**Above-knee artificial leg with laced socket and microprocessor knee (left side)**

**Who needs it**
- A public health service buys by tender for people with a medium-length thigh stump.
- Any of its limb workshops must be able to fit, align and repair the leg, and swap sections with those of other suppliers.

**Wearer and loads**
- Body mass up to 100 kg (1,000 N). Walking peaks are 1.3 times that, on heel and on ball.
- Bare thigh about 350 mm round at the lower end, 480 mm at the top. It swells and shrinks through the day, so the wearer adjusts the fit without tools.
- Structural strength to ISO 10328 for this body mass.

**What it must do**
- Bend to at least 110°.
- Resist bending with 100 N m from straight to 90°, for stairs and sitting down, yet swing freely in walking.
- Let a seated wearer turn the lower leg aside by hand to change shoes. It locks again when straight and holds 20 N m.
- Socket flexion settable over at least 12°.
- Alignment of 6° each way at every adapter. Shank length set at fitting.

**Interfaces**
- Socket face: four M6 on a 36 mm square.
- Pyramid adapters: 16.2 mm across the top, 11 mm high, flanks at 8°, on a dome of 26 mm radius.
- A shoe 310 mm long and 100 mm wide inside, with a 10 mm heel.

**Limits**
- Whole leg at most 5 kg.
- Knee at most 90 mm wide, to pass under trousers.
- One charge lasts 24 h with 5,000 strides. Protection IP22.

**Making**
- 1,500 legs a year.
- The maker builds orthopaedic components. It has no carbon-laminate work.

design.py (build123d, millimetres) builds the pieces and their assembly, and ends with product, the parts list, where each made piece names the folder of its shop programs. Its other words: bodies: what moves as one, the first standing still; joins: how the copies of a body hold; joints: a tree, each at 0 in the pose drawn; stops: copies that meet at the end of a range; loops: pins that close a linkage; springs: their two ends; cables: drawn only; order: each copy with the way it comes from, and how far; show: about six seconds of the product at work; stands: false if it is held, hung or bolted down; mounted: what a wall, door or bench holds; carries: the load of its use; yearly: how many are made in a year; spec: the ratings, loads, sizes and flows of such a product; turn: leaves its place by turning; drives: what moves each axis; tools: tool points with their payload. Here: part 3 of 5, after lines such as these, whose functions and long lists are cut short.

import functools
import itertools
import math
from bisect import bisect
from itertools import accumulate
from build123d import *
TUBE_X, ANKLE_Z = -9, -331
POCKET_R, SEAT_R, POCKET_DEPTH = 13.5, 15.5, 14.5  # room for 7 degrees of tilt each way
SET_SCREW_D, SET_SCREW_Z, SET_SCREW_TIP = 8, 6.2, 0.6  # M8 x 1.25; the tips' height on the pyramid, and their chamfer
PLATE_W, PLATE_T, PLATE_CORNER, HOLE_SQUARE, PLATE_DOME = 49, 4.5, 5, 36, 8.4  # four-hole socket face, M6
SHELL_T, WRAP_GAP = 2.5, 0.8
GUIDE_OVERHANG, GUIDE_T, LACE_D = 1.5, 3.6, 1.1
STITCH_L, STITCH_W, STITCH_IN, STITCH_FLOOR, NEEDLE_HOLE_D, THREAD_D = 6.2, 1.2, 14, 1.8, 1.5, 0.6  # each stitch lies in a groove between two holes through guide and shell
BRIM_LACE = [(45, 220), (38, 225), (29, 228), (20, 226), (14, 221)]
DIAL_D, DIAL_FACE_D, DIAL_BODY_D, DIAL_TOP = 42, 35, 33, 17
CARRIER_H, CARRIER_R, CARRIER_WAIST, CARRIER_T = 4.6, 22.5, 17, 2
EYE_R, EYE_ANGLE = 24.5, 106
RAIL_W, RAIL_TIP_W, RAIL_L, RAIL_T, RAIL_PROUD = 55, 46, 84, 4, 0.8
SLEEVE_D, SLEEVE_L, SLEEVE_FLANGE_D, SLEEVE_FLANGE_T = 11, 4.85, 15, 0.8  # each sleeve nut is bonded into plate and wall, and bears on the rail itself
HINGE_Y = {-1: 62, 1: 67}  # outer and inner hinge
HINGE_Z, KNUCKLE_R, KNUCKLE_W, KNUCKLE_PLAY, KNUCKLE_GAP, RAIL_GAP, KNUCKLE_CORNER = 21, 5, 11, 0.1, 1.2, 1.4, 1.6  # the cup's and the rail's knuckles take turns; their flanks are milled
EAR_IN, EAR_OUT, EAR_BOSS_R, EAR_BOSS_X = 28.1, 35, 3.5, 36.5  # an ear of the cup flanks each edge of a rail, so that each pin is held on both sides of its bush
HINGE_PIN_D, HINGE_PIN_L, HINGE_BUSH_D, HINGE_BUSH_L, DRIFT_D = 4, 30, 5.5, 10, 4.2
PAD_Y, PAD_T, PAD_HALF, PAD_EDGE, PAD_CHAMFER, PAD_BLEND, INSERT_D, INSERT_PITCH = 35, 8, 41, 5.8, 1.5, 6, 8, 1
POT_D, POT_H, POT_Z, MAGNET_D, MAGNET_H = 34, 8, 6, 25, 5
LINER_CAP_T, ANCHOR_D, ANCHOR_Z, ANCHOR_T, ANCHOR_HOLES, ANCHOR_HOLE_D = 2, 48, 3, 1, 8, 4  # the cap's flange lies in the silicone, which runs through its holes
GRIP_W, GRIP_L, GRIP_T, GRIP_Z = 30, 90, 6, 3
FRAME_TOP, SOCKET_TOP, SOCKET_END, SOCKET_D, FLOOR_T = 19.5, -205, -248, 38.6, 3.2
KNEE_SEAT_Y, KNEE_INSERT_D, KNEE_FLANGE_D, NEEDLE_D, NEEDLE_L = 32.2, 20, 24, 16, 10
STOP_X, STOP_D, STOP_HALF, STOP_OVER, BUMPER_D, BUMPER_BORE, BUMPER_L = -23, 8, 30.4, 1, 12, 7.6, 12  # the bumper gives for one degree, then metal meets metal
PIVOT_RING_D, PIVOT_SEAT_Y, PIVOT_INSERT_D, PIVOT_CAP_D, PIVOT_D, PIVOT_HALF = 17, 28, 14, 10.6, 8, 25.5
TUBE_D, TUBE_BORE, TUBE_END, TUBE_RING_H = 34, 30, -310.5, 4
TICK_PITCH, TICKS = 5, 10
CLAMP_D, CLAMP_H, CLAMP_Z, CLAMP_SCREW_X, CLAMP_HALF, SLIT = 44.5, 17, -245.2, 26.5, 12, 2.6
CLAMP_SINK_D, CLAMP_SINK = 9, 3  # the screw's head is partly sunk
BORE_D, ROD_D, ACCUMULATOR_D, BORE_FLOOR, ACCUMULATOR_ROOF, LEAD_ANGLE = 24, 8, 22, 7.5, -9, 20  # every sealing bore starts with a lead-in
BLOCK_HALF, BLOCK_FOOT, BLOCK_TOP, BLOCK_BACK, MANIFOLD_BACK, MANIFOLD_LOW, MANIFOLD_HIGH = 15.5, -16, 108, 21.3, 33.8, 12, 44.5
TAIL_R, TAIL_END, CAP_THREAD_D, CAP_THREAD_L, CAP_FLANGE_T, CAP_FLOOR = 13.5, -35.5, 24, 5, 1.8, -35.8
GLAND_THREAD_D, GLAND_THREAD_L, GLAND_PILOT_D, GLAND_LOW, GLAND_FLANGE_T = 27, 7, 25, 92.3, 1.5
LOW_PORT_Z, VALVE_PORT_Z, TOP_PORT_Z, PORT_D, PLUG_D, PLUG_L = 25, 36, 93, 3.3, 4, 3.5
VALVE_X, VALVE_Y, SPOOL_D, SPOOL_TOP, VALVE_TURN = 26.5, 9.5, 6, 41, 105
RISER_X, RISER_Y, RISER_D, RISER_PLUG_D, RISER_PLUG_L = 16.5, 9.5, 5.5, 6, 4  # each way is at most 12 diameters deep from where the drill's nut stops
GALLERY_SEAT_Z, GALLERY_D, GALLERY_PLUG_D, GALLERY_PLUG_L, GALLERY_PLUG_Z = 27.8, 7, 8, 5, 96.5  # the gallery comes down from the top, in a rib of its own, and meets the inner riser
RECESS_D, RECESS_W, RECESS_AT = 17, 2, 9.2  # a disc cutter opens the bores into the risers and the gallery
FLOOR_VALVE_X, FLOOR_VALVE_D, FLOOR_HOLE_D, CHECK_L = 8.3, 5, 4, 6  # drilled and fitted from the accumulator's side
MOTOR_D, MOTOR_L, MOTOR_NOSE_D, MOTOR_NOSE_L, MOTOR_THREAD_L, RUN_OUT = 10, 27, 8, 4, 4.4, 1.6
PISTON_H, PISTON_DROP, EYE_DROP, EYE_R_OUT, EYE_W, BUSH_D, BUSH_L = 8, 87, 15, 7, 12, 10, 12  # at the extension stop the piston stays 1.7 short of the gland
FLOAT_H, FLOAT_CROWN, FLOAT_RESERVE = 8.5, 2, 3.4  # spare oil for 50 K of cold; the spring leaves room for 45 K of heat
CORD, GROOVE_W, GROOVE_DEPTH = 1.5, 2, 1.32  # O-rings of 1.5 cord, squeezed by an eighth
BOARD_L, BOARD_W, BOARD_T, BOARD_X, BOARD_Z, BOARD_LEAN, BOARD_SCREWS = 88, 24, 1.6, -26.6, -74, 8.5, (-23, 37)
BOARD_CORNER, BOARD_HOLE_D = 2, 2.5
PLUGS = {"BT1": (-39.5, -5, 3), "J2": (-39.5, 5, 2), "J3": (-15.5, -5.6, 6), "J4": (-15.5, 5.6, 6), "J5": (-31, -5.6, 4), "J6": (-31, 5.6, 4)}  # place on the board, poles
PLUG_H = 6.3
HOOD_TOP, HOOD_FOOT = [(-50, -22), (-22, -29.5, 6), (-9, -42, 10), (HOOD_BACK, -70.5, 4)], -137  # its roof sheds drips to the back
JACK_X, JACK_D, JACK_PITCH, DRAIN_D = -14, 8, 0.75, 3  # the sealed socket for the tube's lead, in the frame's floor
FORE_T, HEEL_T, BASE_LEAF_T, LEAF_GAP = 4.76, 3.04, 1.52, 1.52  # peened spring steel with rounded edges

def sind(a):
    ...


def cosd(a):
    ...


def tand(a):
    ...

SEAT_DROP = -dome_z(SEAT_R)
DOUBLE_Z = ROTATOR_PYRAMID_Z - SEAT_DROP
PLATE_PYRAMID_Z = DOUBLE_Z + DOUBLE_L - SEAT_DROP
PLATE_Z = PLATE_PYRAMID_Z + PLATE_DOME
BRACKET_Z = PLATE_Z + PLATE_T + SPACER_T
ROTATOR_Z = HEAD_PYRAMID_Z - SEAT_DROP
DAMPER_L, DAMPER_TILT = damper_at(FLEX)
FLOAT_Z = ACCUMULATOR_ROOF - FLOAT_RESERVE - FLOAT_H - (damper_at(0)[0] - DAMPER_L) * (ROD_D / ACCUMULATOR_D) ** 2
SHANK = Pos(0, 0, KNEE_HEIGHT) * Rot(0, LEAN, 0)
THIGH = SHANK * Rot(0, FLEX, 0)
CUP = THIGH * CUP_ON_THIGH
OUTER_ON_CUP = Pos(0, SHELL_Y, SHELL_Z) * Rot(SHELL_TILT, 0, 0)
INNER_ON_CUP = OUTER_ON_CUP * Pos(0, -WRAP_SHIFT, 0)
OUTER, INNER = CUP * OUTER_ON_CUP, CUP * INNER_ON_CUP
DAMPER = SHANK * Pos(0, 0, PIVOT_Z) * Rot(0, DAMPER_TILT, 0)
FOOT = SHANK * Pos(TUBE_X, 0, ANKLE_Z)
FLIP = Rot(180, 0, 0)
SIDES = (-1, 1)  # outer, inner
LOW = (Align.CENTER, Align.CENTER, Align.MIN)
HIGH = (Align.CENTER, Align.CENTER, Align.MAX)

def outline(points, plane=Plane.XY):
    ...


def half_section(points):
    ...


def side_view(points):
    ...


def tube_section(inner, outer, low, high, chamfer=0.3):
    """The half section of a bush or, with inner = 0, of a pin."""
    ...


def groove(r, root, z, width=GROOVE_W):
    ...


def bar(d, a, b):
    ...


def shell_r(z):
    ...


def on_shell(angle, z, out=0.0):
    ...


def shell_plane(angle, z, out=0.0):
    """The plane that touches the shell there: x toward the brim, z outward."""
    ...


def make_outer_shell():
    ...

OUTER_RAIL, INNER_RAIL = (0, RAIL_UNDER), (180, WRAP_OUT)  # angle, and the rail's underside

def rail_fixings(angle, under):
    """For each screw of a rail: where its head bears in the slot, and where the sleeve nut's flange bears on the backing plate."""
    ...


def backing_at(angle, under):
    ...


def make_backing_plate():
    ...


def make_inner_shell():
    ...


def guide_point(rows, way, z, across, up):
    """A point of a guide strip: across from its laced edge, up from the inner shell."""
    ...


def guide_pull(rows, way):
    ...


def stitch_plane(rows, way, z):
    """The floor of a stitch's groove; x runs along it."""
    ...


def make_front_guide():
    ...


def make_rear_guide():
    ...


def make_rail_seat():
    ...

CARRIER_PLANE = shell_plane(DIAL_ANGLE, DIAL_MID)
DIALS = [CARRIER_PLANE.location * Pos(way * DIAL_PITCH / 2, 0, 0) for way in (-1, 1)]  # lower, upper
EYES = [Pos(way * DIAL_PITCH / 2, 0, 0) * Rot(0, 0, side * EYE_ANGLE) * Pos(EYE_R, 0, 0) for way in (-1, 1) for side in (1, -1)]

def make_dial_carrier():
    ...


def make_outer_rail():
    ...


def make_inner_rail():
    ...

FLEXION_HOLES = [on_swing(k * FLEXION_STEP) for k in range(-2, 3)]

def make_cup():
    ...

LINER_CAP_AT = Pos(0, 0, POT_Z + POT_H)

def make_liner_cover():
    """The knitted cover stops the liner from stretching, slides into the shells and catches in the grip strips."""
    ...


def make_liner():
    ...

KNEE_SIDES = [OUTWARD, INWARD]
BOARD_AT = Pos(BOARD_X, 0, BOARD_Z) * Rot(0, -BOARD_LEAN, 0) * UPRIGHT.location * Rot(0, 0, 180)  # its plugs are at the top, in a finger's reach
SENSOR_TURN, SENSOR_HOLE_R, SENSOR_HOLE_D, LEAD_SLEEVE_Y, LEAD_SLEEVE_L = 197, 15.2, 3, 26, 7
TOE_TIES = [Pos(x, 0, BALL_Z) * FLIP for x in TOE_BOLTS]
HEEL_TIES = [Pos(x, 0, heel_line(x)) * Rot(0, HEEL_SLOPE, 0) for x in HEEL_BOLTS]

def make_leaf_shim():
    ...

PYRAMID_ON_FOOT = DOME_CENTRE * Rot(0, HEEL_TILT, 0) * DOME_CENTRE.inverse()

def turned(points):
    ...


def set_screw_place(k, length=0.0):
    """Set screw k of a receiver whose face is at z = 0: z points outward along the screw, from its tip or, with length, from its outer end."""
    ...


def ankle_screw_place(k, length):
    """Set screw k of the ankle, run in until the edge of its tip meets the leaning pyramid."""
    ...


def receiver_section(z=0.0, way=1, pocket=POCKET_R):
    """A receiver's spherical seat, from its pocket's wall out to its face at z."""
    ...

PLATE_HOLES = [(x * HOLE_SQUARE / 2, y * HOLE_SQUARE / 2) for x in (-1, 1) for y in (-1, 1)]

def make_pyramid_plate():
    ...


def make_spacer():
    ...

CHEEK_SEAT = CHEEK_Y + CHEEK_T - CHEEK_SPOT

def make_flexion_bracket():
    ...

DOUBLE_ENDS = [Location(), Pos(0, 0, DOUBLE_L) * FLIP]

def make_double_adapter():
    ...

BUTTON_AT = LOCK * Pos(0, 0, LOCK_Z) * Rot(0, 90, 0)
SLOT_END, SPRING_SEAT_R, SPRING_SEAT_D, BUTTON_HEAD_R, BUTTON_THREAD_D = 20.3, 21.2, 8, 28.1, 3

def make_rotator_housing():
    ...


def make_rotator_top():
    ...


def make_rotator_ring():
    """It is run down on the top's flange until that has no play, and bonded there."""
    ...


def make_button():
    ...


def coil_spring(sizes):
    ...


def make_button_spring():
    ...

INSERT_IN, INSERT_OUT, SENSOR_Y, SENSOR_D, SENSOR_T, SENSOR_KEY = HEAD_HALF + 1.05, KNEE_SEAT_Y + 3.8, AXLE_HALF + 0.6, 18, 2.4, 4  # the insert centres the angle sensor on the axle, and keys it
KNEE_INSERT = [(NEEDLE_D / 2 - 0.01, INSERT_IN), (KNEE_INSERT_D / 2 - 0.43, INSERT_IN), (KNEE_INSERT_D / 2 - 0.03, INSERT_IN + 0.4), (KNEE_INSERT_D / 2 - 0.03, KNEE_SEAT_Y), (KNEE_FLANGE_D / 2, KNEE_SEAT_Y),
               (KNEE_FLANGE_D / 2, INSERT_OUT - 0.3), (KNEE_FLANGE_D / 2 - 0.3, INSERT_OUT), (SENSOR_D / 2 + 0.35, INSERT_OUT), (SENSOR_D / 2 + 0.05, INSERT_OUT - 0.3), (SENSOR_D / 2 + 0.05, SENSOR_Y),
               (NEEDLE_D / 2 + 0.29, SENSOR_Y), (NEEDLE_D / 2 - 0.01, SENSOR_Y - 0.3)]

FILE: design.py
def make_knee_insert():
    with BuildPart() as part:
        revolve(half_section(KNEE_INSERT), Axis.Z)
        with Locations((KNEE_FLANGE_D / 2, 0, SENSOR_Y)):
            Box(KNEE_FLANGE_D / 2, SENSOR_KEY + 0.1, SENSOR_T, align=LOW, mode=Mode.SUBTRACT)
    return part.part


STOP_PLAY = 0.04


def stop_bar_section(stock=0.0):
    return tube_section(0, (STOP_D - STOP_PLAY) / 2 + stock, -STOP_HALF, STOP_HALF, 0.4 + stock)


def make_stop_bar():
    return turned(stop_bar_section())


def make_bumper():
    return make_ring(BUMPER_BORE, BUMPER_D, BUMPER_L)


PIVOT_OUT, PIVOT_CAP_Y, BEAD_Z, BEAD_H, BEAD_W = PIVOT_SEAT_Y + 2.4, PIVOT_HALF + 1.9, 1.3, 0.35, 1.1  # the cap's bead snaps into a groove
PIVOT_INSERT = [(PIVOT_D / 2, BLOCK_HALF + 0.1), (PIVOT_INSERT_D / 2 - 0.53, BLOCK_HALF + 0.1), (PIVOT_INSERT_D / 2 - 0.03, BLOCK_HALF + 0.6), (PIVOT_INSERT_D / 2 - 0.03, PIVOT_SEAT_Y), (PIVOT_RING_D / 2, PIVOT_SEAT_Y),
                (PIVOT_RING_D / 2, PIVOT_OUT, 1.2), (PIVOT_CAP_D / 2 + 0.4, PIVOT_OUT), (PIVOT_CAP_D / 2, PIVOT_OUT - 0.4),
                *groove(PIVOT_CAP_D / 2, PIVOT_CAP_D / 2 + BEAD_H + 0.05, PIVOT_CAP_Y + BEAD_Z, BEAD_W)[::-1], (PIVOT_CAP_D / 2, PIVOT_HALF), (PIVOT_D / 2, PIVOT_HALF)]
PIVOT_PLAY, PIVOT_TAP = 0.03, 7.5


def pivot_pin_section(stock=0.0):
    return tube_section(0, (PIVOT_D - PIVOT_PLAY) / 2 + stock, -PIVOT_HALF + 0.05, PIVOT_HALF - 0.05, 0.5 + stock)


def make_pivot_insert():
    return turned(PIVOT_INSERT)


def make_pivot_pin():
    with BuildPart() as part:
        revolve(half_section(pivot_pin_section()), Axis.Z)
        with Locations(*[end * Pos(0, 0, PIVOT_HALF) for end in (Location(), FLIP)]):
            Cylinder(2.5, PIVOT_TAP, align=HIGH, mode=Mode.SUBTRACT)
    return part.part


def make_pivot_cap():
    r = PIVOT_CAP_D / 2
    return turned([(0, 2), (r - 2.4, 2), (r - 0.9, 0), (r - 0.3, 0), (r, BEAD_Z - BEAD_W / 2), (r + BEAD_H, BEAD_Z + 0.1), (r + BEAD_H, BEAD_Z + BEAD_W / 2), (r, BEAD_Z + BEAD_W / 2), (r, 2.6),
                   (r - 0.8, 3.2), (0, 3.6, 0, ((r - 0.8) ** 2 + 0.4 ** 2) / 0.8)])


# ---- Damper

BLOCK_OUTLINE = [(-BLOCK_HALF, MANIFOLD_HIGH), (-BLOCK_HALF, TAIL_END), (BLOCK_BACK, TAIL_END), (BLOCK_BACK, MANIFOLD_LOW), (MANIFOLD_BACK, MANIFOLD_LOW), (MANIFOLD_BACK, MANIFOLD_HIGH, 4)]
BLOCK_ROUND, PIVOT_CLEAR_D, PIVOT_BUSH_L = 12, 8.4, 10
# Bending, the oil under the piston passes the flexion valve, falls down the outer riser into the accumulator, and rises up the inner one, through its check valve and the gallery, above the piston.
# Straightening, it returns down the gallery, passes the extension valve into the accumulator, and rises through the floor's check valve under the piston.
# The floor's other valve is the relief, from under the piston into the accumulator.
# Drillings from the back, as (y, z, end): both valves to their risers, the flexion valve to the lower chamber, the extension valve to the gallery.
PORTS = [(-VALVE_Y, LOW_PORT_Z, RISER_X), (VALVE_Y, LOW_PORT_Z, RISER_X), (-VALVE_Y, VALVE_PORT_Z, 4), (VALVE_Y, VALVE_PORT_Z, RISER_X)]
FILL_AT = Pos(MANIFOLD_BACK, 0, LOW_PORT_Z) * Rot(0, 90, 0)  # oil is filled here under vacuum; a screw shuts the hole with a ball
FILL_D, FILL_CORE, FILL_HOLE, FILL_DEPTH, FILL_TAP, FILL_BALL, FILL_SCREW_L = 5, 4.2, 2.5, 9.1, 7.3, 4, 6
FILL_L = MANIFOLD_BACK - BORE_D / 2 + 1
VALVES = [Pos(VALVE_X, way * VALVE_Y, MANIFOLD_LOW) for way in SIDES]  # flexion, extension
SPOOLS = [VALVES[0] * Rot(0, 0, VALVE_TURN), VALVES[1]]
FLOOR_VALVES = [Pos(way * FLOOR_VALVE_X, 0, ACCUMULATOR_ROOF + 0.3) for way in SIDES]  # check, relief
RISERS = [Pos(RISER_X, way * RISER_Y, 0) for way in SIDES]
RECESSES = [(*(v * RECESS_AT / math.hypot(RISER_X, RISER_Y) for v in (RISER_X, way * RISER_Y)), z) for way, z in ((-1, ACCUMULATOR_ROOF - RECESS_W / 2), (1, ACCUMULATOR_ROOF - RECESS_W / 2), (1, TOP_PORT_Z))]
BARREL_R, RIB_R = 15.3, 5.8
BLOCK_CORNERS = [(MANIFOLD_BACK, 2.5, MANIFOLD_HIGH), (BLOCK_BACK, 4, MANIFOLD_LOW)]  # chamfers that clear the rear cover: back face, size and upper end
RIB_WAY, RIB_SPREAD = math.degrees(math.atan2(RISER_Y, RISER_X)), math.degrees(math.acos((BARREL_R - RIB_R) / math.hypot(RISER_X, RISER_Y)))
BARREL = [(x + r * cosd(RIB_WAY + turn), y + r * sind(RIB_WAY + turn), 0, arc) for x, y, r, turn, arc in (
    (RISER_X, RISER_Y, RIB_R, -RIB_SPREAD, 0), (RISER_X, RISER_Y, RIB_R, RIB_SPREAD, RIB_R), (0, 0, BARREL_R, RIB_SPREAD, 0), (0, 0, BARREL_R, 180, BARREL_R), (0, 0, BARREL_R, -RIB_SPREAD, BARREL_R))]
SWELL = 0.06  # the plugs and the valves are drawn as expanded in their reamed seats


def drill_step(large, small, z, way=-1):
    """The half section of a 118 degree drill's cone, from its rim at z on to a smaller hole."""
    return [(large / 2, z), (small / 2, z + way * (large - small) / 2 / tand(59))]


def lead_in(large, small, z, way=-1):
    """The half section of a seal's lead-in, from its mouth at z on to the bore."""
    return [(large / 2, z), (small / 2, z + way * (large - small) / 2 / tand(LEAD_ANGLE))]


def threaded_mouth(d, length, z, bore, way):
    """A tapped mouth (pitch 1) in the face at z, with the tap's run-out and a lead-in to the bore behind it."""
    return [(0, z), (d / 2, z), (d / 2, z + way * length), (d / 2 - 0.5, z + way * length), *lead_in(d - 1, bore, z + way * (length + RUN_OUT), way)]


MAIN_BORE = [*threaded_mouth(GLAND_THREAD_D, GLAND_THREAD_L, BLOCK_TOP, GLAND_PILOT_D, -1), *lead_in(GLAND_PILOT_D, BORE_D, TOP_PORT_Z - RECESS_W / 2), (BORE_D / 2, BORE_FLOOR), (0, BORE_FLOOR)]
ACCUMULATOR_BORE = [*threaded_mouth(CAP_THREAD_D, CAP_THREAD_L, TAIL_END, ACCUMULATOR_D, 1), (ACCUMULATOR_D / 2, ACCUMULATOR_ROOF), (0, ACCUMULATOR_ROOF)]
SPOOL_BORE = [*threaded_mouth(MOTOR_NOSE_D, MOTOR_THREAD_L, 0, SPOOL_D, 1), (SPOOL_D / 2, SPOOL_TOP + 0.5 - MANIFOLD_LOW), (0, SPOOL_TOP + 0.5 - MANIFOLD_LOW)]


def make_cylinder():
    riser = [(0, BLOCK_FOOT), (RISER_PLUG_D / 2, BLOCK_FOOT), *drill_step(RISER_PLUG_D, RISER_D, BLOCK_FOOT + RISER_PLUG_L, 1), *drill_step(RISER_D, 0, LOW_PORT_Z + 2, 1)]
    gallery = [(0, BLOCK_TOP), (GALLERY_PLUG_D / 2, BLOCK_TOP), *drill_step(GALLERY_PLUG_D, GALLERY_D, GALLERY_PLUG_Z), *drill_step(GALLERY_D, 0, GALLERY_SEAT_Z)]
    valve_seat = [(0, -1), (FLOOR_VALVE_D / 2, -1), *drill_step(FLOOR_VALVE_D, FLOOR_HOLE_D, CHECK_L, 1), (FLOOR_HOLE_D / 2, 18), (0, 18)]
    filler = [(0, 0), (FILL_D / 2, 0), (FILL_D / 2, -FILL_TAP), (FILL_CORE / 2, -FILL_TAP), *drill_step(FILL_CORE, FILL_HOLE, -FILL_DEPTH), (FILL_HOLE / 2, -FILL_L), (0, -FILL_L)]
    with BuildPart() as part:
        extrude(side_view(BLOCK_OUTLINE), amount=BLOCK_HALF, both=True)
        fillet(part.faces().sort_by(Axis.X)[0].edges().filter_by(Axis.Z), BLOCK_ROUND)
        with Locations((0, 0, BLOCK_FOOT)):
            Box(50, 50, 30, align=HIGH, mode=Mode.SUBTRACT)
            Cylinder(TAIL_R, BLOCK_FOOT - TAIL_END, align=HIGH)
        for (back, size, top), way in itertools.product(BLOCK_CORNERS, SIDES):
            corner = [(back - size, way * BLOCK_HALF), (back, way * (BLOCK_HALF - size)), (back, way * BLOCK_HALF)]
            extrude(outline(corner, Plane.XY.offset(top)), amount=top - BLOCK_FOOT, dir=(0, 0, -1), mode=Mode.SUBTRACT)
        extrude(outline(BARREL, Plane.XY.offset(MANIFOLD_HIGH)), amount=BLOCK_TOP - MANIFOLD_HIGH, dir=(0, 0, 1))
        for bore in (MAIN_BORE, ACCUMULATOR_BORE):
            revolve(half_section(bore), Axis.Z, mode=Mode.SUBTRACT)
        add(bar(PIVOT_CLEAR_D, (0, -20, 0), (0, 20, 0)), mode=Mode.SUBTRACT)
        for way in SIDES:
            add(bar(BUSH_D, (0, way * (BLOCK_HALF - PIVOT_BUSH_L), 0), (0, way * 20, 0)), mode=Mode.SUBTRACT)
        for places, hole in ((RISERS, riser), (RISERS[1:], gallery), (VALVES, SPOOL_BORE), (FLOOR_VALVES, valve_seat), ([FILL_AT], filler)):
            for place in places:
                add(turned(hole).moved(place), mode=Mode.SUBTRACT)
        with Locations(*RECESSES):
            Cylinder(RECESS_D / 2, RECESS_W, mode=Mode.SUBTRACT)
        for y, z, end in PORTS:
            port = [(0, 0), (PLUG_D / 2, 0), *drill_step(PLUG_D, PORT_D, -PLUG_L), *drill_step(PORT_D, 0, end - MANIFOLD_BACK)]
            add(turned(port).moved(Pos(MANIFOLD_BACK, y, z) * Rot(0, 90, 0)), mode=Mode.SUBTRACT)
    return part.part


GLAND_TOP, GLAND_SEAL_Z, PILOT_R, ROD_HOLE_R = BLOCK_TOP + GLAND_FLANGE_T, 96.6, GLAND_PILOT_D / 2 - 0.03, ROD_D / 2 + 0.1
RETAINER_D, RETAINER_HOLE_D, RETAINER_T, RETAINER_GRIP = 14, 8.6, 1.5, 0.04  # the U-cup slides into an open housing, and the oil presses it away from the ring that keeps it there
U_CUP, U_CUP_PLAY, WIPER = (12, 3), 0.5, (14, 3.5, 5)  # outside and height; the wiper's case is pressed into the top, and its lip stands clear above it
U_CUP_TOP, ROD_GUIDE = GLAND_LOW + RETAINER_T + U_CUP[1] + U_CUP_PLAY, (101.6, 3, 5.5)  # the guide's groove: middle, width and radius
GLAND = [(RETAINER_D / 2, GLAND_LOW), (9, GLAND_LOW), (9, TOP_PORT_Z + 1.3), (PILOT_R - 0.3, TOP_PORT_Z + 1.3), (PILOT_R, TOP_PORT_Z + 1.6), *groove(PILOT_R, GLAND_PILOT_D / 2 - GROOVE_DEPTH, GLAND_SEAL_Z),
         (PILOT_R, BLOCK_TOP - GLAND_THREAD_L - 0.5), (GLAND_THREAD_D / 2, BLOCK_TOP - GLAND_THREAD_L + 0.5), *groove(GLAND_THREAD_D / 2, GLAND_THREAD_D / 2 - 0.8, BLOCK_TOP - 0.8, 1.6)[:3], (14.6, BLOCK_TOP),
         (14.6, GLAND_TOP - 0.4), (14.2, GLAND_TOP), *lead_in(WIPER[0] + 0.4, WIPER[0], GLAND_TOP), (WIPER[0] / 2, GLAND_TOP - WIPER[1]), (ROD_HOLE_R, GLAND_TOP - WIPER[1]),
         *groove(ROD_HOLE_R, ROD_GUIDE[2], *ROD_GUIDE[:2])[::-1], (ROD_HOLE_R, U_CUP_TOP), (U_CUP[0] / 2, U_CUP_TOP), *lead_in(U_CUP[0] + 0.4, U_CUP[0], GLAND_LOW + RETAINER_T, 1)[::-1], (RETAINER_D / 2, GLAND_LOW + RETAINER_T)]
RETAINER = tube_section(RETAINER_HOLE_D / 2, (RETAINER_D + RETAINER_GRIP) / 2, 0, RETAINER_T, 0.2)
SPANNER_PITCH, SPANNER_D = 20, 2.5


def make_seal_retainer():
    return turned(RETAINER)


def make_gland():
    with BuildPart() as part:
        revolve(half_section(GLAND), Axis.Z)
        with Locations(*[(0, way * SPANNER_PITCH / 2, GLAND_TOP) for way in SIDES]):
            Cylinder(SPANNER_D / 2, 3, align=HIGH, mode=Mode.SUBTRACT)
    return part.part


ROD_THREAD_D, ROD_THREAD_L, ROD_L = 6, 7.5, PISTON_DROP - PISTON_H - EYE_DROP
ROD_RELIEF, ROD_NECK_D, NECK_SEAT_D = 1.6, 4.6, 6.2  # an O-ring in the relief seals the piston's thread
NECK_MOUTH_D, NECK_MOUTH_ROUNDS = 6.6, (0.1, 0.5)  # the ring rides in on the rod through a lead-in, rounded at the face and at the seat (ISO 3601-2)
NECK_MOUTH = [(*corner, r) for corner, r in zip(lead_in(NECK_MOUTH_D, NECK_SEAT_D, PISTON_H), NECK_MOUTH_ROUNDS)]
PISTON_R, PISTON_SEAL, PISTON_GUIDE = BORE_D / 2 - 0.1, (2.3, 2.2, 9.55), (5.7, 2.6, 10.5)
PISTON = [(ROD_THREAD_D / 2, 0), (PISTON_R - 0.3, 0), (PISTON_R, 0.3), *[p for z, width, r in (PISTON_SEAL, PISTON_GUIDE) for p in groove(PISTON_R, r, z, width)], (PISTON_R, PISTON_H - 0.2), (PISTON_R - 0.2, PISTON_H),
          *NECK_MOUTH, (NECK_SEAT_D / 2, PISTON_H - ROD_RELIEF), (ROD_THREAD_D / 2, PISTON_H - ROD_RELIEF)]
EXTENSION_SPRING = dict(wire=2, outer=22.8, active_coils=10.5, free_length=115, fitted_length=round(DAMPER_L - PISTON_DROP - BORE_FLOOR, 2))


def make_piston():
    return turned(PISTON)


def make_extension_spring():
    return coil_spring(EXTENSION_SPRING)


def rod_section(stock=0.0):
    r, thread = ROD_D / 2 - 0.02 + stock, ROD_THREAD_D / 2
    end = [(0, -ROD_THREAD_L), (thread - 0.7, -ROD_THREAD_L), (thread, 0.7 - ROD_THREAD_L), (thread, -ROD_RELIEF), (ROD_NECK_D / 2, -ROD_RELIEF), (ROD_NECK_D / 2, 0), (r - 0.2 - stock, 0), (r, 0.6)]
    return end + [(x, ROD_L - z) for x, z in end[::-1]]


def make_piston_rod():
    return turned(rod_section())


EYE_NECK = 4.8
EYE_HALF = [(EYE_NECK, -EYE_DROP), (EYE_NECK, -8, 8), (EYE_R_OUT, -EYE_R_OUT * tand(13), EYE_R_OUT), (EYE_R_OUT, EYE_R_OUT, EYE_R_OUT)]
EYE_OUTLINE = EYE_HALF + [(-p[0], *p[1:]) for p in EYE_HALF[::-1]]


def make_rod_eye():
    with BuildPart() as part:
        extrude(side_view(EYE_OUTLINE), amount=EYE_W / 2, both=True)
        add(bar(BUSH_D, (0, -10, 0), (0, 10, 0)), mode=Mode.SUBTRACT)
        add(bar(ROD_THREAD_D - 1, (0, 0, -EYE_DROP), (0, 0, 0)), mode=Mode.SUBTRACT)
        add(bar(ROD_THREAD_D, (0, 0, -EYE_DROP), (0, 0, ROD_THREAD_L + 2 - EYE_DROP)), mode=Mode.SUBTRACT)
    return part.part


FLOAT_R, FLOAT_POCKET, FLOAT_POCKET_R, FLOAT_SEAL_Z, VENT_D = ACCUMULATOR_D / 2 - 0.04, FLOAT_H - FLOAT_CROWN, 8.8, 3.5, 1.5
FLOAT = [(0, FLOAT_POCKET), (FLOAT_POCKET_R, FLOAT_POCKET), (FLOAT_POCKET_R, 0), (FLOAT_R - 0.4, 0), (FLOAT_R, 0.4), *groove(FLOAT_R, ACCUMULATOR_D / 2 - GROOVE_DEPTH, FLOAT_SEAL_Z), (FLOAT_R, FLOAT_H - 1),
         (FLOAT_R - 1, FLOAT_H), (0, FLOAT_H)]
FLOAT_SPRING = dict(wire=2, outer=17.2, active_coils=3.5, free_length=26.9, fitted_length=round(FLOAT_Z + FLOAT_POCKET - CAP_FLOOR, 2))  # 70 N with the knee straight
CAP_LOW, CAP_TOP, CAP_SPANNER_Y = TAIL_END - CAP_FLANGE_T, TAIL_END + CAP_THREAD_L - 0.3, 5.5

ACCUMULATOR_CAP = [(VENT_D / 2, CAP_LOW), (TAIL_R - 0.5, CAP_LOW), (TAIL_R, CAP_LOW + 0.5), (TAIL_R, TAIL_END), *groove(CAP_THREAD_D / 2, CAP_THREAD_D / 2 - 0.8, TAIL_END + 0.75, 1.5)[1:], (CAP_THREAD_D / 2, CAP_TOP - 0.5),
                   (CAP_THREAD_D / 2 - 0.5, CAP_TOP), (FLOAT_POCKET_R, CAP_TOP), (FLOAT_POCKET_R, CAP_FLOOR), (VENT_D / 2, CAP_FLOOR)]


def make_accumulator_piston():
    return turned(FLOAT)


def make_accumulator_spring():
    return coil_spring(FLOAT_SPRING)


def make_accumulator_cap():
    with BuildPart() as part:
        revolve(half_section(ACCUMULATOR_CAP), Axis.Z)
        with Locations(*[(0, way * CAP_SPANNER_Y, CAP_LOW) for way in SIDES]):  # for the pin spanner
            Cylinder(SPANNER_D / 2, CAP_FLOOR - CAP_LOW, align=LOW, mode=Mode.SUBTRACT)
    return part.part


SPOOL_LOW, SPOOL_SEAL_Z, SPOOL_L, BLADE_T, BLADE_L = MOTOR_NOSE_L + 0.1, 9, SPOOL_TOP - MANIFOLD_LOW, 1.5, 2.5
SPOOL_WAIST_Z, SPOOL_SLOT, SPOOL_PLAY, SPOOL_HOLLOW = LOW_PORT_Z - MANIFOLD_LOW, 1.52, 0.02, 3.3
WINDOW_D, WINDOW_Z, BALANCE_Z, BALANCE_W = 2.8, VALVE_PORT_Z - MANIFOLD_LOW - 1, VALVE_PORT_Z - MANIFOLD_LOW + 1.65, 0.9
NOTCH_W, NOTCH_DEPTH, NOTCH_ANGLE = 0.5, 0.6, -35


def spool_section(stock=0.0):
    r, edge, floor = (SPOOL_D - SPOOL_PLAY) / 2 + stock, 0.3 + stock, SPOOL_WAIST_Z - 1
    grooves = [*groove(r, 2.12, SPOOL_SEAL_Z, 1.3), *groove(r, 2.45, SPOOL_WAIST_Z, 3), *groove(r, 2.45, BALANCE_Z, BALANCE_W)]
    return [(0, SPOOL_LOW), (r - edge, SPOOL_LOW), (r, SPOOL_LOW + edge), *grooves, (r, SPOOL_L - edge), (r - edge, SPOOL_L), (SPOOL_HOLLOW / 2, SPOOL_L), *drill_step(SPOOL_HOLLOW, 0, floor)]


def make_spool():
    """Two opposed windows lead through the hollow spool to its waist. A groove brings the pressure to both ports, so that it doesn't push the spool aside.
    Once the windows have shut, two thin notches meter the stance over 40 degrees."""
    with BuildPart() as part:
        revolve(half_section(spool_section()), Axis.Z)
        for z in (WINDOW_Z, SPOOL_WAIST_Z):
            add(bar(WINDOW_D, (-SPOOL_D, 0, z), (SPOOL_D, 0, z)), mode=Mode.SUBTRACT)
        with Locations(*[Rot(0, 0, NOTCH_ANGLE + turn) * Pos(SPOOL_D / 2 - NOTCH_DEPTH + 1, 0, WINDOW_Z) for turn in (0, 180)]):
            Box(2, SPOOL_D, NOTCH_W, mode=Mode.SUBTRACT)
        with Locations((0, 0, SPOOL_LOW)):
            Box(SPOOL_SLOT, SPOOL_D, BLADE_L, align=LOW, mode=Mode.SUBTRACT)
    return part.part


# ---- Tube and ankle

TUBE_L = SOCKET_TOP - FLOOR_T - TUBE_END
TUBE = [(TUBE_BORE / 2 + 0.4, 0), (TUBE_D / 2 - 0.02, 0), (TUBE_D / 2 - 0.02, TUBE_L - 0.6), (TUBE_D / 2 - 0.62, TUBE_L), (TUBE_BORE / 2, TUBE_L), (TUBE_BORE / 2, 0.4)]
TICK_W, TICK_DEPTH = 1.587, 0.3
TICK_MARKS = [(0.9 * (-1) ** k, 12 + k * TICK_PITCH) for k in range(TICKS)]  # the scale by which the tube is cut and pushed in


def make_tube():
    with BuildPart() as part:
        revolve(half_section(TUBE), Axis.Z)
        with BuildSketch(Plane.YZ.offset(TICK_DEPTH - TUBE_D / 2)):
            with Locations(*TICK_MARKS):
                SlotOverall(TICK_PITCH, TICK_W, rotation=90)
        extrude(amount=-2, mode=Mode.SUBTRACT)
    return part.part


TUBE_RING = tube_section(TUBE_BORE / 2, TUBE_D / 2 + 0.2, 0, TUBE_RING_H)


def make_tube_ring():
    return turned(TUBE_RING)


ANKLE_FACE = ANKLE_Z - SEAT_DROP
ANKLE_SHOULDER, SPIGOT_L, GAUGE_D, GAUGE_Z = TUBE_END - TUBE_RING_H - ANKLE_FACE, 26, 24, POCKET_DEPTH + 4
ANKLE_R, ANKLE_CREST, ANKLE_HOLE_D = 21.5, 11, 20
ANKLE = [(ANKLE_HOLE_D / 2, POCKET_DEPTH), (POCKET_R, POCKET_DEPTH), *receiver_section(), (18.5, 0, 0.8), (ANKLE_R, ANKLE_CREST - 0.5), (ANKLE_R, 13, 1.5), (17.5, 14.5, 1.5), (17.5, ANKLE_SHOULDER), (TUBE_BORE / 2 - 0.04, ANKLE_SHOULDER),
         (TUBE_BORE / 2 - 0.04, ANKLE_SHOULDER + SPIGOT_L - 1), (TUBE_BORE / 2 - 0.7, ANKLE_SHOULDER + SPIGOT_L), (GAUGE_D / 2 + 0.5, ANKLE_SHOULDER + SPIGOT_L), (GAUGE_D / 2, ANKLE_SHOULDER + SPIGOT_L - 0.5), (GAUGE_D / 2, GAUGE_Z), (ANKLE_HOLE_D / 2, GAUGE_Z)]


def make_ankle_receiver():
    with BuildPart() as part:
        revolve(half_section(ANKLE), Axis.Z)
        with Locations(*[set_screw_place(k) for k in range(4)]):
            Cylinder(SET_SCREW_D / 2, 20, align=LOW, mode=Mode.SUBTRACT)
    return part.part


CLAMP_BORE, CLAMP_END, LUG_R = SOCKET_D + 0.04, CLAMP_SCREW_X + 6, 5
LUG_X = math.sqrt((CLAMP_D / 2 + LUG_R) ** 2 - (CLAMP_HALF + LUG_R) ** 2)
LUG_ROOT = (LUG_X * CLAMP_D / (CLAMP_D + 2 * LUG_R), (CLAMP_HALF + LUG_R) * CLAMP_D / (CLAMP_D + 2 * LUG_R))
CLAMP_OUTLINE = [(CLAMP_END, -CLAMP_HALF, 2), (CLAMP_END, CLAMP_HALF, 2), (LUG_X, CLAMP_HALF), (*LUG_ROOT, 0, -LUG_R), (-CLAMP_D / 2, 0, 0, CLAMP_D / 2), (LUG_ROOT[0], -LUG_ROOT[1], 0, CLAMP_D / 2), (LUG_X, -CLAMP_HALF, 0, -LUG_R)]


def make_clamp():
    with BuildPart() as part:
        extrude(outline(CLAMP_OUTLINE), amount=CLAMP_H, dir=(0, 0, 1))
        Cylinder(CLAMP_BORE / 2, CLAMP_H, align=LOW, mode=Mode.SUBTRACT)
        with Locations((CLAMP_SCREW_X, 0, CLAMP_H / 2)):
            Box(20, SLIT, CLAMP_H, mode=Mode.SUBTRACT)
        for d, end in ((CLAMP_SINK_D, CLAMP_SINK - CLAMP_HALF), (5.5, 0), (5, CLAMP_HALF)):
            add(bar(d, (CLAMP_SCREW_X, -CLAMP_HALF, CLAMP_H / 2), (CLAMP_SCREW_X, end, CLAMP_H / 2)), mode=Mode.SUBTRACT)
    return part.part


# ---- Small pieces of the socket, and the board

POT = [(0, 0), (POT_D / 2 - 0.5, 0), (POT_D / 2, 0.5), (POT_D / 2, POT_H - 0.5), (POT_D / 2 - 0.5, POT_H), (MAGNET_D / 2 + 1.5, POT_H), (MAGNET_D / 2 + 1.5, POT_H - MAGNET_H + 1), (MAGNET_D / 2 + 0.05, POT_H - MAGNET_H + 1),
       (MAGNET_D / 2 + 0.05, POT_H - MAGNET_H - 0.1), (0, POT_H - MAGNET_H - 0.1)]


def make_magnet_pot():
    return turned(POT)


ANCHOR_TOP, ANCHOR_HOLE_R = ANCHOR_Z + ANCHOR_T, (ANCHOR_D + POT_D) / 4
LINER_CAP = [(0, 0), (POT_D / 2 - 0.3, 0), (POT_D / 2, 0.3), (POT_D / 2, ANCHOR_Z), (ANCHOR_D / 2, ANCHOR_Z), (ANCHOR_D / 2, ANCHOR_TOP), (POT_D / 2 - 1, ANCHOR_TOP), (POT_D / 2 - 3, LINER_CAP_T), (0, LINER_CAP_T)]


def make_liner_cap():
    with BuildPart() as part:
        revolve(half_section(LINER_CAP), Axis.Z)
        with PolarLocations(ANCHOR_HOLE_R, ANCHOR_HOLES):
            Cylinder(ANCHOR_HOLE_D / 2, ANCHOR_TOP, align=LOW, mode=Mode.SUBTRACT)
    return part.part


SLEEVE_NUT = [(2.5, -SLEEVE_FLANGE_T), (SLEEVE_FLANGE_D / 2 - 0.3, -SLEEVE_FLANGE_T), (SLEEVE_FLANGE_D / 2, 0.3 - SLEEVE_FLANGE_T), (SLEEVE_FLANGE_D / 2, 0), (SLEEVE_D / 2, 0), (SLEEVE_D / 2, SLEEVE_L - 0.3),
              (SLEEVE_D / 2 - 0.3, SLEEVE_L), (2.5, SLEEVE_L)]


def make_sleeve_nut():
    return turned(SLEEVE_NUT)


GRIP_R = shell_r(GRIP_Z + GRIP_L / 2) - SHELL_T


def make_grip_strip():
    """Pile fabric that lies in the shell's curve; x runs along it and its back touches z = 0."""
    arc = math.degrees(GRIP_W / (GRIP_R - GRIP_T / 2))
    with BuildPart() as part:
        face = outline([(-GRIP_L / 2, -GRIP_T), (GRIP_L / 2, -GRIP_T), (GRIP_L / 2, 0), (-GRIP_L / 2, 0)], Plane.XZ)
        axis = Axis((0, 0, -GRIP_R), (1, 0, 0))
        revolve(face.rotate(axis, -arc / 2), axis, arc)
    return part.part


KNOB_LOW, KNOB_HIGH, POST_D, DIAL_FLOOR, KNOB_TAP = 9.2, DIAL_TOP - 1.4, 9, 1, 4.6
DIAL_CAP = [(2.2, 0), (DIAL_FACE_D / 2, 0), (DIAL_FACE_D / 2, 1), (11.6, 1.6), (11.2, 2), (4.5, 2.4), (4.5, DIAL_FLOOR), (2.2, DIAL_FLOOR)]


def make_dial_cap():
    return turned(DIAL_CAP)


def make_board():
    with BuildPart() as part:
        with BuildSketch():
            RectangleRounded(BOARD_L, BOARD_W, BOARD_CORNER)
            with Locations(*[(x, 0) for x in BOARD_SCREWS]):
                Circle(BOARD_HOLE_D / 2, mode=Mode.SUBTRACT)
        extrude(amount=BOARD_T)
    return part.part


# ---- Bought parts

def hexagon_socket(across, depth, top):
    with BuildPart() as part:
        with BuildSketch(Plane.XY.offset(top)):
            RegularPolygon(across / 2, 6, major_radius=False)
        extrude(amount=-depth)
    return part.part


def make_screw(kind, d, length):
    tip = [(0, -length), (0.4 * d, -length), (d / 2, 0.1 * d - length)]
    head, top, key = {"cap": ([(d / 2, 0), (0.75 * d + 0.5, 0), (0.75 * d + 0.5, 0.9 * d), (0.67 * d + 0.5, d), (0, d)], d, 0.8 * d),
                      "button": ([(d / 2, 0), (d * (0.875 if d > 5 else 0.95), 0), (d * (0.875 if d > 5 else 0.95), 0.08 * d), (0.42 * d, 0.55 * d, 0, 0.95 * d), (0, 0.55 * d)], 0.55 * d, 0.62 * d),
                      "low": ([(d / 2, 0), (0.83 * d, 0), (0.83 * d, 0.56 * d), (0.73 * d, 0.66 * d), (0, 0.66 * d)], 0.66 * d, 0.66 * d),
                      "sunk": ([(d / 2, -0.62 * d), (1.12 * d, 0), (0, 0)], 0, 0.66 * d)}[kind]
    with BuildPart() as part:
        revolve(half_section(tip + head), Axis.Z)
        add(hexagon_socket(key, 0.4 * d, top), mode=Mode.SUBTRACT)
    return part.part


def make_set_screw(d, length):
    with BuildPart() as part:
        revolve(half_section([(0, -length), (d / 2 - SET_SCREW_TIP, -length), (d / 2, SET_SCREW_TIP - length), (d / 2, 0), (0, 0)]), Axis.Z)
        add(hexagon_socket(d / 2, 0.39 * length, 0), mode=Mode.SUBTRACT)
    return part.part


def make_tapping_screw(d, length):
    return turned([(0, -length), (0.1 * d, -length), (d / 2, 0.8 * d - length), (d / 2, 0), (0.95 * d, 0), (0.95 * d, 0.48 * d), (0.63 * d, 0.83 * d), (0, 0.83 * d)])


def make_ring(bore, outside, length):
    return turned([(bore / 2, 0), (outside / 2, 0), (outside / 2, length), (bore / 2, length)])


def make_pin(d, length):
    return turned(tube_section(0, d / 2, 0, length, min(0.1 * d, 0.8, 0.08 * length)))


def make_o_ring(bore, cord):
    with BuildPart() as part:
        Torus((bore + cord) / 2, cord / 2)
    return part.part


def make_insert():
    return turned([(3, -PAD_T), (INSERT_D / 2, -PAD_T), (INSERT_D / 2, 0), (3, 0)])


def make_nut(d, across, height):
    with BuildPart() as part:
        with BuildSketch():
            RegularPolygon(across / 2, 6, major_radius=False, rotation=30)
            Circle(d / 2, mode=Mode.SUBTRACT)
        extrude(amount=height)
    return part.part


def make_valve_insert(d):
    """A check or relief valve that is expanded in its seat; its ball and spring aren't drawn."""
    return turned(tube_section(0.32 * d, (d + SWELL) / 2, 0, CHECK_L, 0.2))


def make_seal(groove, face):
    """A seal as it is sold, in its groove (middle, width, radius); its lip is squeezed by a ninth against the face at that radius."""
    z, width, root = groove
    half, lip = width / 2 - 0.15, face + (face - root) / 8
    return turned([(root, z - half), ((root + lip) / 2, z - half), (lip, z - 0.4), (lip, z + 0.4), ((root + lip) / 2, z + half), (root, z + half)])


def make_u_cup(outside, height):
    """Its back lies at z = 0, and its lips point down into the oil."""
    rod, wall = ROD_D / 2, outside / 2
    return turned([(rod + 0.1, 0), (rod - 0.2, 0.5 - height), (rod + 0.4, -height), (rod + 0.9, -0.45 * height), (wall - 0.9, -0.45 * height), (wall - 0.4, -height), (wall + 0.15, 0.5 - height), (wall - 0.1, 0)])


def make_wiper(outside, case, height):
    rod, wall = ROD_D / 2, outside / 2 + 0.02
    return turned([(rod + 0.6, 0), (wall - 0.3, 0), (wall, 0.3), (wall, case), (rod + 1.4, case), (rod + 0.4, height), (rod - 0.2, height), (rod + 0.6, case - 0.5)])


def make_guide_ring(groove, face):
    """A strip that lies in its groove, with a gap of 1 between its ends."""
    z, width, root = groove
    with BuildPart() as part:
        revolve(half_section([(r, z + way * (width / 2 - 0.05)) for r, way in ((root, -1), (face, -1), (face, 1), (root, 1))]), Axis.Z, 360 - math.degrees(1 / face))
    return part.part


def make_angle_sensor():
    with BuildPart() as part:
        Cylinder(SENSOR_D / 2, SENSOR_T, align=LOW)
        Box(SENSOR_D / 2 + 1.5, SENSOR_KEY, SENSOR_T, align=(Align.MIN, Align.CENTER, Align.MIN))
    return part.part


JACK_L, JACK_THREAD, LEAD_PLUG_L = 6.5, 4, 16


def make_jack():
    return turned([(0, FLOOR_T + 1), (JACK_D / 2, FLOOR_T + 1), (JACK_D / 2, 0), (5.5, 0), (5.5, -2), (3.5, -2), (3.5, -JACK_L), (2.5, -JACK_L), (2.5, JACK_THREAD - JACK_L), (0, JACK_THREAD - JACK_L)])


def make_lead_plug():
    return turned([(0, JACK_THREAD - 0.6), (2.5, JACK_THREAD - 0.6), (2.5, 0), (3.3, 0), (3.3, -LEAD_PLUG_L + 4), (2, -LEAD_PLUG_L), (0, -LEAD_PLUG_L)])


def make_ball(d):
    with BuildPart() as part:
        Sphere(d / 2)
    return part.part


def make_motor_case():
    return turned([(0, -MOTOR_L), (MOTOR_D / 2, -MOTOR_L), (MOTOR_D / 2, 0), (MOTOR_NOSE_D / 2, 0), (MOTOR_NOSE_D / 2, MOTOR_NOSE_L), (1.55, MOTOR_NOSE_L), (1.55, -4), (0, -4)])


def make_motor_shaft():
    with BuildPart() as part:
        revolve(half_section([(0, -3.95), (1.5, -3.95), (1.5, SPOOL_LOW + BLADE_L - 0.1), (0, SPOOL_LOW + BLADE_L - 0.1)]), Axis.Z)
        with Locations(*[(way * (BLADE_T / 2 + 1), 0, MOTOR_NOSE_L) for way in (-1, 1)]):
            Box(2, 4, 5, align=LOW, mode=Mode.SUBTRACT)
    return part.part


def make_reel():
    under = CARRIER_H - CARRIER_T
    with BuildPart() as part:
        revolve(half_section([(0, 0.5), (18.5, 0.5), (18.5, under), (DIAL_BODY_D / 2, under), (DIAL_BODY_D / 2, KNOB_LOW - 0.1), (POST_D / 2, KNOB_LOW - 0.1), (POST_D / 2, KNOB_LOW + 1.4), (0, KNOB_LOW + 1.4)]), Axis.Z)
        with Locations((DIAL_BODY_D / 2, 0, 1)):
            Box(3, 4, 5, align=LOW)
    return part.part


def make_knob():
    with BuildPart() as part:
        revolve(half_section([(0, KNOB_LOW + 1.5), (POST_D / 2 + 0.1, KNOB_LOW + 1.5), (POST_D / 2 + 0.1, KNOB_LOW), (DIAL_D / 2, KNOB_LOW, 1), (DIAL_D / 2, KNOB_HIGH + 1, 2.4), (DIAL_FACE_D / 2 + 0.1, KNOB_HIGH + 1),
                              (DIAL_FACE_D / 2 + 0.1, KNOB_HIGH), (2, KNOB_HIGH), (2, KNOB_HIGH - KNOB_TAP), (0, KNOB_HIGH - KNOB_TAP)]), Axis.Z)
        with Locations((0, 0, KNOB_LOW)):
            with PolarLocations(DIAL_D / 2 + 1.2, 18):
                Cylinder(1.8, 4.5, align=LOW, mode=Mode.SUBTRACT)
    return part.part


def make_box(length, width, height):
    with BuildPart() as part:
        Box(length, width, height, align=LOW)
    return part.part


# ---- Cables

def lace_at_guide(rows, way, z, to, leaving):
    """A lace through a guide strip's slit at z, turning into the channel toward the height to."""
    turn = math.copysign(3.4, to - z)
    def spot(height, across):
        return INNER_ON_CUP * Pos(guide_point(rows, way, height, across, 0.9))
    mouth, throat, channel, on = (spot(*p).position for p in ((z, -1.5), (z, 1.5), (z + turn, 4.9), (z + 1.5 * turn, 4.9)))
    points = [(mouth, throat - mouth), (throat, throat - mouth), (channel, on - channel)]
    return [("inner shell", p, -d) for p, d in points[::-1]] if leaving else [("inner shell", p, d) for p, d in points]


def lace_in_guide(rows, way, z, to):
    steps = int(abs(to - z) // 16)
    def spot(height):
        return (INNER_ON_CUP * Pos(guide_point(rows, way, height, 4.9, 0.9))).position
    run = [("inner shell", spot(h), (spot(h + 1) - spot(h - 1)) * (to - z)) for h in (z + (to - z) * (k + 1) / (steps + 1) for k in range(steps))]
    return lace_at_guide(rows, way, z, to, False) + run + lace_at_guide(rows, way, to, z, True)


def shell_place(point):
    """Angle, height and distance outside the outer shell of a point in the cup's frame."""
    p = (OUTER_ON_CUP.inverse() * Pos(point)).position
    return math.degrees(math.atan2(-p.X, -p.Y)), p.Z, math.hypot(p.X, p.Y) - shell_r(p.Z)


def lace_over_shell(a, b, lift, count=3):
    """The stretch between two points of a lace, which lies on the outer shell."""
    start, end = shell_place(a[1]), shell_place(b[1])
    def spot(t):
        angle, z, _ = (u + (v - u) * t for u, v in zip(start, end))
        chord = shell_place(a[1] + (b[1] - a[1]) * t)[2]
        return (OUTER_ON_CUP * Pos(on_shell(angle, z, max(chord, lift)))).position
    return [("outer shell", spot(t), spot(t + 0.08) - spot(t - 0.08)) for t in ((k + 1) / (count + 1) for k in range(count))]


def lace_at_reel(k, leaving):
    eye = OUTER_ON_CUP * CARRIER_PLANE.location * EYES[k]
    inner, outer = ((eye * Pos(x, 0, z)).position for x, z in ((DIAL_BODY_D / 2 - EYE_R, 5.6), (4.5, 4.9)))
    points = [(inner, outer - inner), (outer, outer - inner)]
    return [("outer shell", p, d) for p, d in points] if leaving else [("outer shell", p, -d) for p, d in points[::-1]]


def lace_in_brim():
    first, last = BRIM_LACE[0], BRIM_LACE[-1]
    def beyond(p, q, mm):
        t = mm / (on_shell(*p) - on_shell(*q)).length
        return (p[0] + (p[0] - q[0]) * t, p[1] + (p[1] - q[1]) * t)
    path = [(*beyond(first, BRIM_LACE[1], 6), 0.8), (*first, -1.2), (*beyond(first, BRIM_LACE[1], -7), -3.3), (*BRIM_LACE[2], -3.3), (*beyond(last, BRIM_LACE[-2], -7), -3.3), (*last, -1.2), (*beyond(last, BRIM_LACE[-2], 6), 0.8)]
    spots = [(OUTER_ON_CUP * Pos(on_shell(*p))).position for p in path]
    return [("outer shell", p, spots[min(k + 1, 6)] - spots[max(k - 1, 0)]) for k, p in enumerate(spots)]


def lace(stretches, lifts):
    points = stretches[0]
    for stretch, lift in zip(stretches[1:], lifts):
        far = (stretch[0][1] - points[-1][1]).length
        points = points + lace_over_shell(points[-1], stretch[0], lift, int(far // 20)) + stretch
    return {"d": LACE_D, "finish": "#d8d8d8 plastic", "through": [[name, at(CUP, *p), toward(CUP, *d)] for name, p, d in points]}


def at(frame, x=0.0, y=0.0, z=0.0):
    return [round(v, 3) for v in (frame * Pos(x, y, z)).position]


def toward(frame, x=0.0, y=0.0, z=1.0):
    return [round(v, 5) for v in ((frame * Pos(x, y, z)).position - frame.position).normalized()]


def lead(cores, start, bends, plug, across=(0, 1, 0)):
    """Cores (side step, diameter, colour) that run side by side from their part, over points (x, y, z, direction) of the shank, into their plug on the board."""
    top = SHANK * BOARD_AT * Pos(*PLUGS[plug][:2], BOARD_T + PLUG_H)
    points = [start, *[["shank", at(SHANK, x, y, z), toward(SHANK, *way)] for x, y, z, way in bends], ["shank", at(top), toward(top, z=-1)]]
    return [{"d": d, "finish": f"{colour} plastic", "through": [[on, [round(v + step * u, 3) for v, u in zip(point, toward(SHANK, *across))], way] for on, point, way in points]} for step, d, colour in cores]


def motor_bends(way):
    """A valve motor's lead swings with the damper under its pivot, and is taped up the frame's front corner, through the board's cover."""
    bends = [(19.5, 9.8, -178.5, (-1, 0.1, -0.35)), (13, 12.5, -180, (-1, 0.6, 0)), (7, 15.5, -180, (-1, 0.5, 0)), (-4, 17.5, -177, (-1, 0, 0.5)), (-15, 17.5, -158, (-0.35, 0, 1)), (-19, 16.1 + 0.4 * way, HOOD_FOOT - 3, UP),
             (-19, 16.1 + 0.4 * way, HOOD_FOOT + 3, UP), (-18.2, 15.2, -112, UP), (-18.4, 14.5, -96, (0, -0.2, 1)), (-18.2, 5.6, -72, UP), (-18, 5.6, -61.2, UP)]
    return [(x, way * y, z, (u, way * v, w)) for x, y, z, (u, v, w) in bends]


def stitch(rows, way, z):
    """A bar tack through a guide strip and the inner shell."""
    floor, pull = stitch_plane(rows, way, z), guide_pull(rows, way)
    inside = guide_point(rows, way, z, STITCH_IN, -SHELL_T - THREAD_D / 2)
    low, high = (floor.from_local_coords((end * (STITCH_L - NEEDLE_HOLE_D + THREAD_D) / 2, 0, 0)) for end in SIDES)
    deep = pull * (floor.origin - inside).dot(pull)
    points = [(inside, -floor.x_dir), (low - deep * 0.85, pull), (low - deep * 0.05, pull), (floor.origin + pull * THREAD_D, floor.x_dir), (high - deep * 0.05, -pull), (high - deep * 0.85, -pull), (inside, -floor.x_dir)]
    return {"d": THREAD_D, "finish": "black fabric", "through": [["inner shell", at(INNER, *p), toward(INNER, *d)] for p, d in points]}


def tube_lead():
    """The load sensor's lead lies in a coil, so that it can be plugged in before the tube goes into its socket."""
    coil = [(Pos(TUBE_X + 10 * cosd(a), 10 * sind(a), -274 + a / 20), (-sind(a), cosd(a), 0.29)) for a in range(90, 721, 90)]
    points = [(Pos(TUBE_X, 0, ANKLE_FACE + GAUGE_Z + GAUGE_L), UP), (Pos(TUBE_X + 5, 3, -280), (0.4, 0.6, 1)), *coil, (JACK_AT * Pos(0, 0, -JACK_L - LEAD_PLUG_L), UP)]
    return {"d": 1.6, "finish": "black plastic", "through": [["shank", at(SHANK * place), toward(SHANK, *way)] for place, way in points]}


MOTOR_CORES = [(-1.6, 0.8, "red"), (-0.6, 0.8, "black"), (0.8, 1.2, "grey")]  # plus, minus, four-core encoder cable
CELL_CORES, COIL_CORES = [(-1.2, 0.8, "red"), (0, 0.8, "white"), (1.2, 0.8, "black")], [(-0.6, 0.8, "red"), (0.6, 0.8, "black")]


UP, DOWN, AHEAD = (0, 0, 1), (0, 0, -1), (-1, 0, 0)
GAUGE_L, SENSOR_LEAD_Y = 20, -SENSOR_Y - 0.8
KNEE_INSERTS = [side * Rot(0, 0, turn) for side, turn in zip(KNEE_SIDES, (SENSOR_TURN, -SENSOR_TURN))]
SENSOR_AT = KNEE_INSERTS[0] * Pos(0, 0, SENSOR_Y)
JACK_AT = Pos(JACK_X, 0, SOCKET_TOP - FLOOR_T)
HINGE_ENDS = [CUP * Pos(0, way * HINGE_Y[way], HINGE_Z) * Rot(0, 90 * end, 0) for way in SIDES for end in SIDES]
FOOT_PYRAMID_AT = FOOT * PYRAMID_ON_FOOT
TIE_SCREWS = [FOOT * place * Pos(0, 0, up) for ties, up in ((TOE_TIES, BASE_LEAF_T), (HEEL_TIES, HEEL_T)) for place in ties]
TIE_NUTS = [FOOT * place * FLIP * Pos(0, 0, up) for ties, up in ((TOE_TIES, FORE_T), (HEEL_TIES, BASE_LEAF_T)) for place in ties]
ANKLE_AT = SHANK * Pos(TUBE_X, 0, ANKLE_FACE)
PISTON_AT = DAMPER * Pos(0, 0, DAMPER_L - PISTON_DROP)
FLOAT_AT = DAMPER * Pos(0, 0, FLOAT_Z)
RAIL_NUTS = [frame * nut for frame, side in ((OUTER, OUTER_RAIL), (INNER, INNER_RAIL)) for _, nut in rail_fixings(*side)]
RAIL_SCREW_PLACES = [frame * screw for frame, side in ((OUTER, OUTER_RAIL), (INNER, INNER_RAIL)) for screw, _ in rail_fixings(*side)]
GRIPS = [(OUTER, -42, -SHELL_T), (OUTER, 73, -SHELL_T), (INNER, 122, WRAP_GAP), (INNER, 235, WRAP_GAP)]

if __name__ == "__main__":
    set_screw_14, set_screw_16 = make_set_screw(SET_SCREW_D, 14), make_set_screw(SET_SCREW_D, 16)
    spool, sleeve_nut, leaf_shim, backing_plate = make_spool(), make_sleeve_nut(), make_leaf_shim(), make_backing_plate()
    assembly = Compound(children=[
        CUP * make_cup(),  # Cup-1
        *[CUP * Pos(x, 0, z) * side * Pos(0, 0, PAD_Y) * make_insert() for side in KNEE_SIDES for x, z in FLEXION_HOLES],  # Cup insert
        CUP * Pos(0, 0, POT_Z) * make_magnet_pot(),  # Magnet pot-1
        CUP * Pos(0, 0, POT_Z + POT_H - MAGNET_H - 0.1) * make_pin(MAGNET_D, MAGNET_H),  # Liner magnet-1

        *[end * Pos(0, 0, EAR_BOSS_X - 0.3 - HINGE_PIN_L) * make_pin(HINGE_PIN_D, HINGE_PIN_L) for end in HINGE_ENDS],  # Hinge pin
        *[end * Pos(0, 0, RAIL_W / 2 - 0.2 - HINGE_BUSH_L) * make_ring(HINGE_PIN_D + 0.03, HINGE_BUSH_D + 0.03, HINGE_BUSH_L) for end in HINGE_ENDS],  # Hinge bush
        CUP * make_outer_rail(),  # Outer rail-1
        CUP * make_inner_rail(),  # Inner rail-1
        OUTER * make_outer_shell(),  # Outer shell-1
        OUTER * make_rail_seat(),  # Rail seat-1
        OUTER * CARRIER_PLANE.location * make_dial_carrier(),  # Dial carrier-1
        *[OUTER * dial * make_reel() for dial in DIALS],  # Reel
        *[OUTER * dial * make_knob() for dial in DIALS],  # Knob
        *[OUTER * dial * Pos(0, 0, KNOB_HIGH) * make_dial_cap() for dial in DIALS],  # Dial cap
        *[OUTER * dial * Pos(0, 0, KNOB_HIGH + DIAL_FLOOR) * make_screw("button", 4, 5) for dial in DIALS],  # Dial screw
        INNER * make_inner_shell(),  # Inner shell-1
        INNER * make_front_guide(),  # Front guide-1
        INNER * make_rear_guide(),  # Rear guide-1
        *[frame * backing_at(*side) * backing_plate for frame, side in ((OUTER, OUTER_RAIL), (INNER, INNER_RAIL))],  # Backing plate
        *[place * sleeve_nut for place in RAIL_NUTS],  # Sleeve nut
        *[place * make_screw("button", 5, 6) for place in RAIL_SCREW_PLACES],  # Rail screw
        *[frame * shell_plane(angle, GRIP_Z + GRIP_L / 2, out).location * make_grip_strip() for frame, angle, out in GRIPS],  # Grip strip
        CUP * make_liner(),  # Liner-1
        CUP * make_liner_cover(),  # Liner cover-1
        CUP * LINER_CAP_AT * make_liner_cap(),  # Liner cap-1
        THIGH * Pos(0, 0, BRACKET_Z) * make_flexion_bracket(),  # Flexion bracket-1
        *[CUP * Pos(x, 0, z) * side * Pos(0, 0, CHEEK_SEAT) * make_screw("low", 6, 12) for side in KNEE_SIDES for x, z in FLEXION_HOLES[1:4]],  # Cheek screw
        THIGH * Pos(0, 0, PLATE_Z + PLATE_T) * make_spacer(),  # Spacer-1
        THIGH * Pos(0, 0, PLATE_PYRAMID_Z) * FLIP * make_pyramid_plate(),  # Pyramid plate-1
        *[THIGH * Pos(x, y, PLATE_Z) * FLIP * make_screw("sunk", 6, 16) for x, y in PLATE_HOLES],  # Plate screw
        THIGH * Pos(0, 0, DOUBLE_Z) * make_double_adapter(),  # Double adapter-1
        *[ANKLE_AT * ankle_screw_place(k, 14) * set_screw_14 for k in (0, 1, 3)],  # Short set screw
        *[THIGH * place * set_screw_place(k, 16) * set_screw_16 for place in (Pos(0, 0, DOUBLE_Z), Pos(0, 0, ROTATOR_Z), Pos(0, 0, DOUBLE_Z) * DOUBLE_ENDS[1]) for k in range(4)],  # Long set screw
        ANKLE_AT * ankle_screw_place(2, 16) * set_screw_16,  # Long set screw-13
        THIGH * make_rotator_top(),  # Rotator top-1
        THIGH * make_rotator_housing(),  # Rotator housing-1
        THIGH * make_rotator_ring(),  # Rotator ring-1
        THIGH * BUTTON_AT * make_button(),  # Button-1
        THIGH * BUTTON_AT * Pos(0, 0, SPRING_SEAT_R) * make_button_spring(),  # Button spring-1
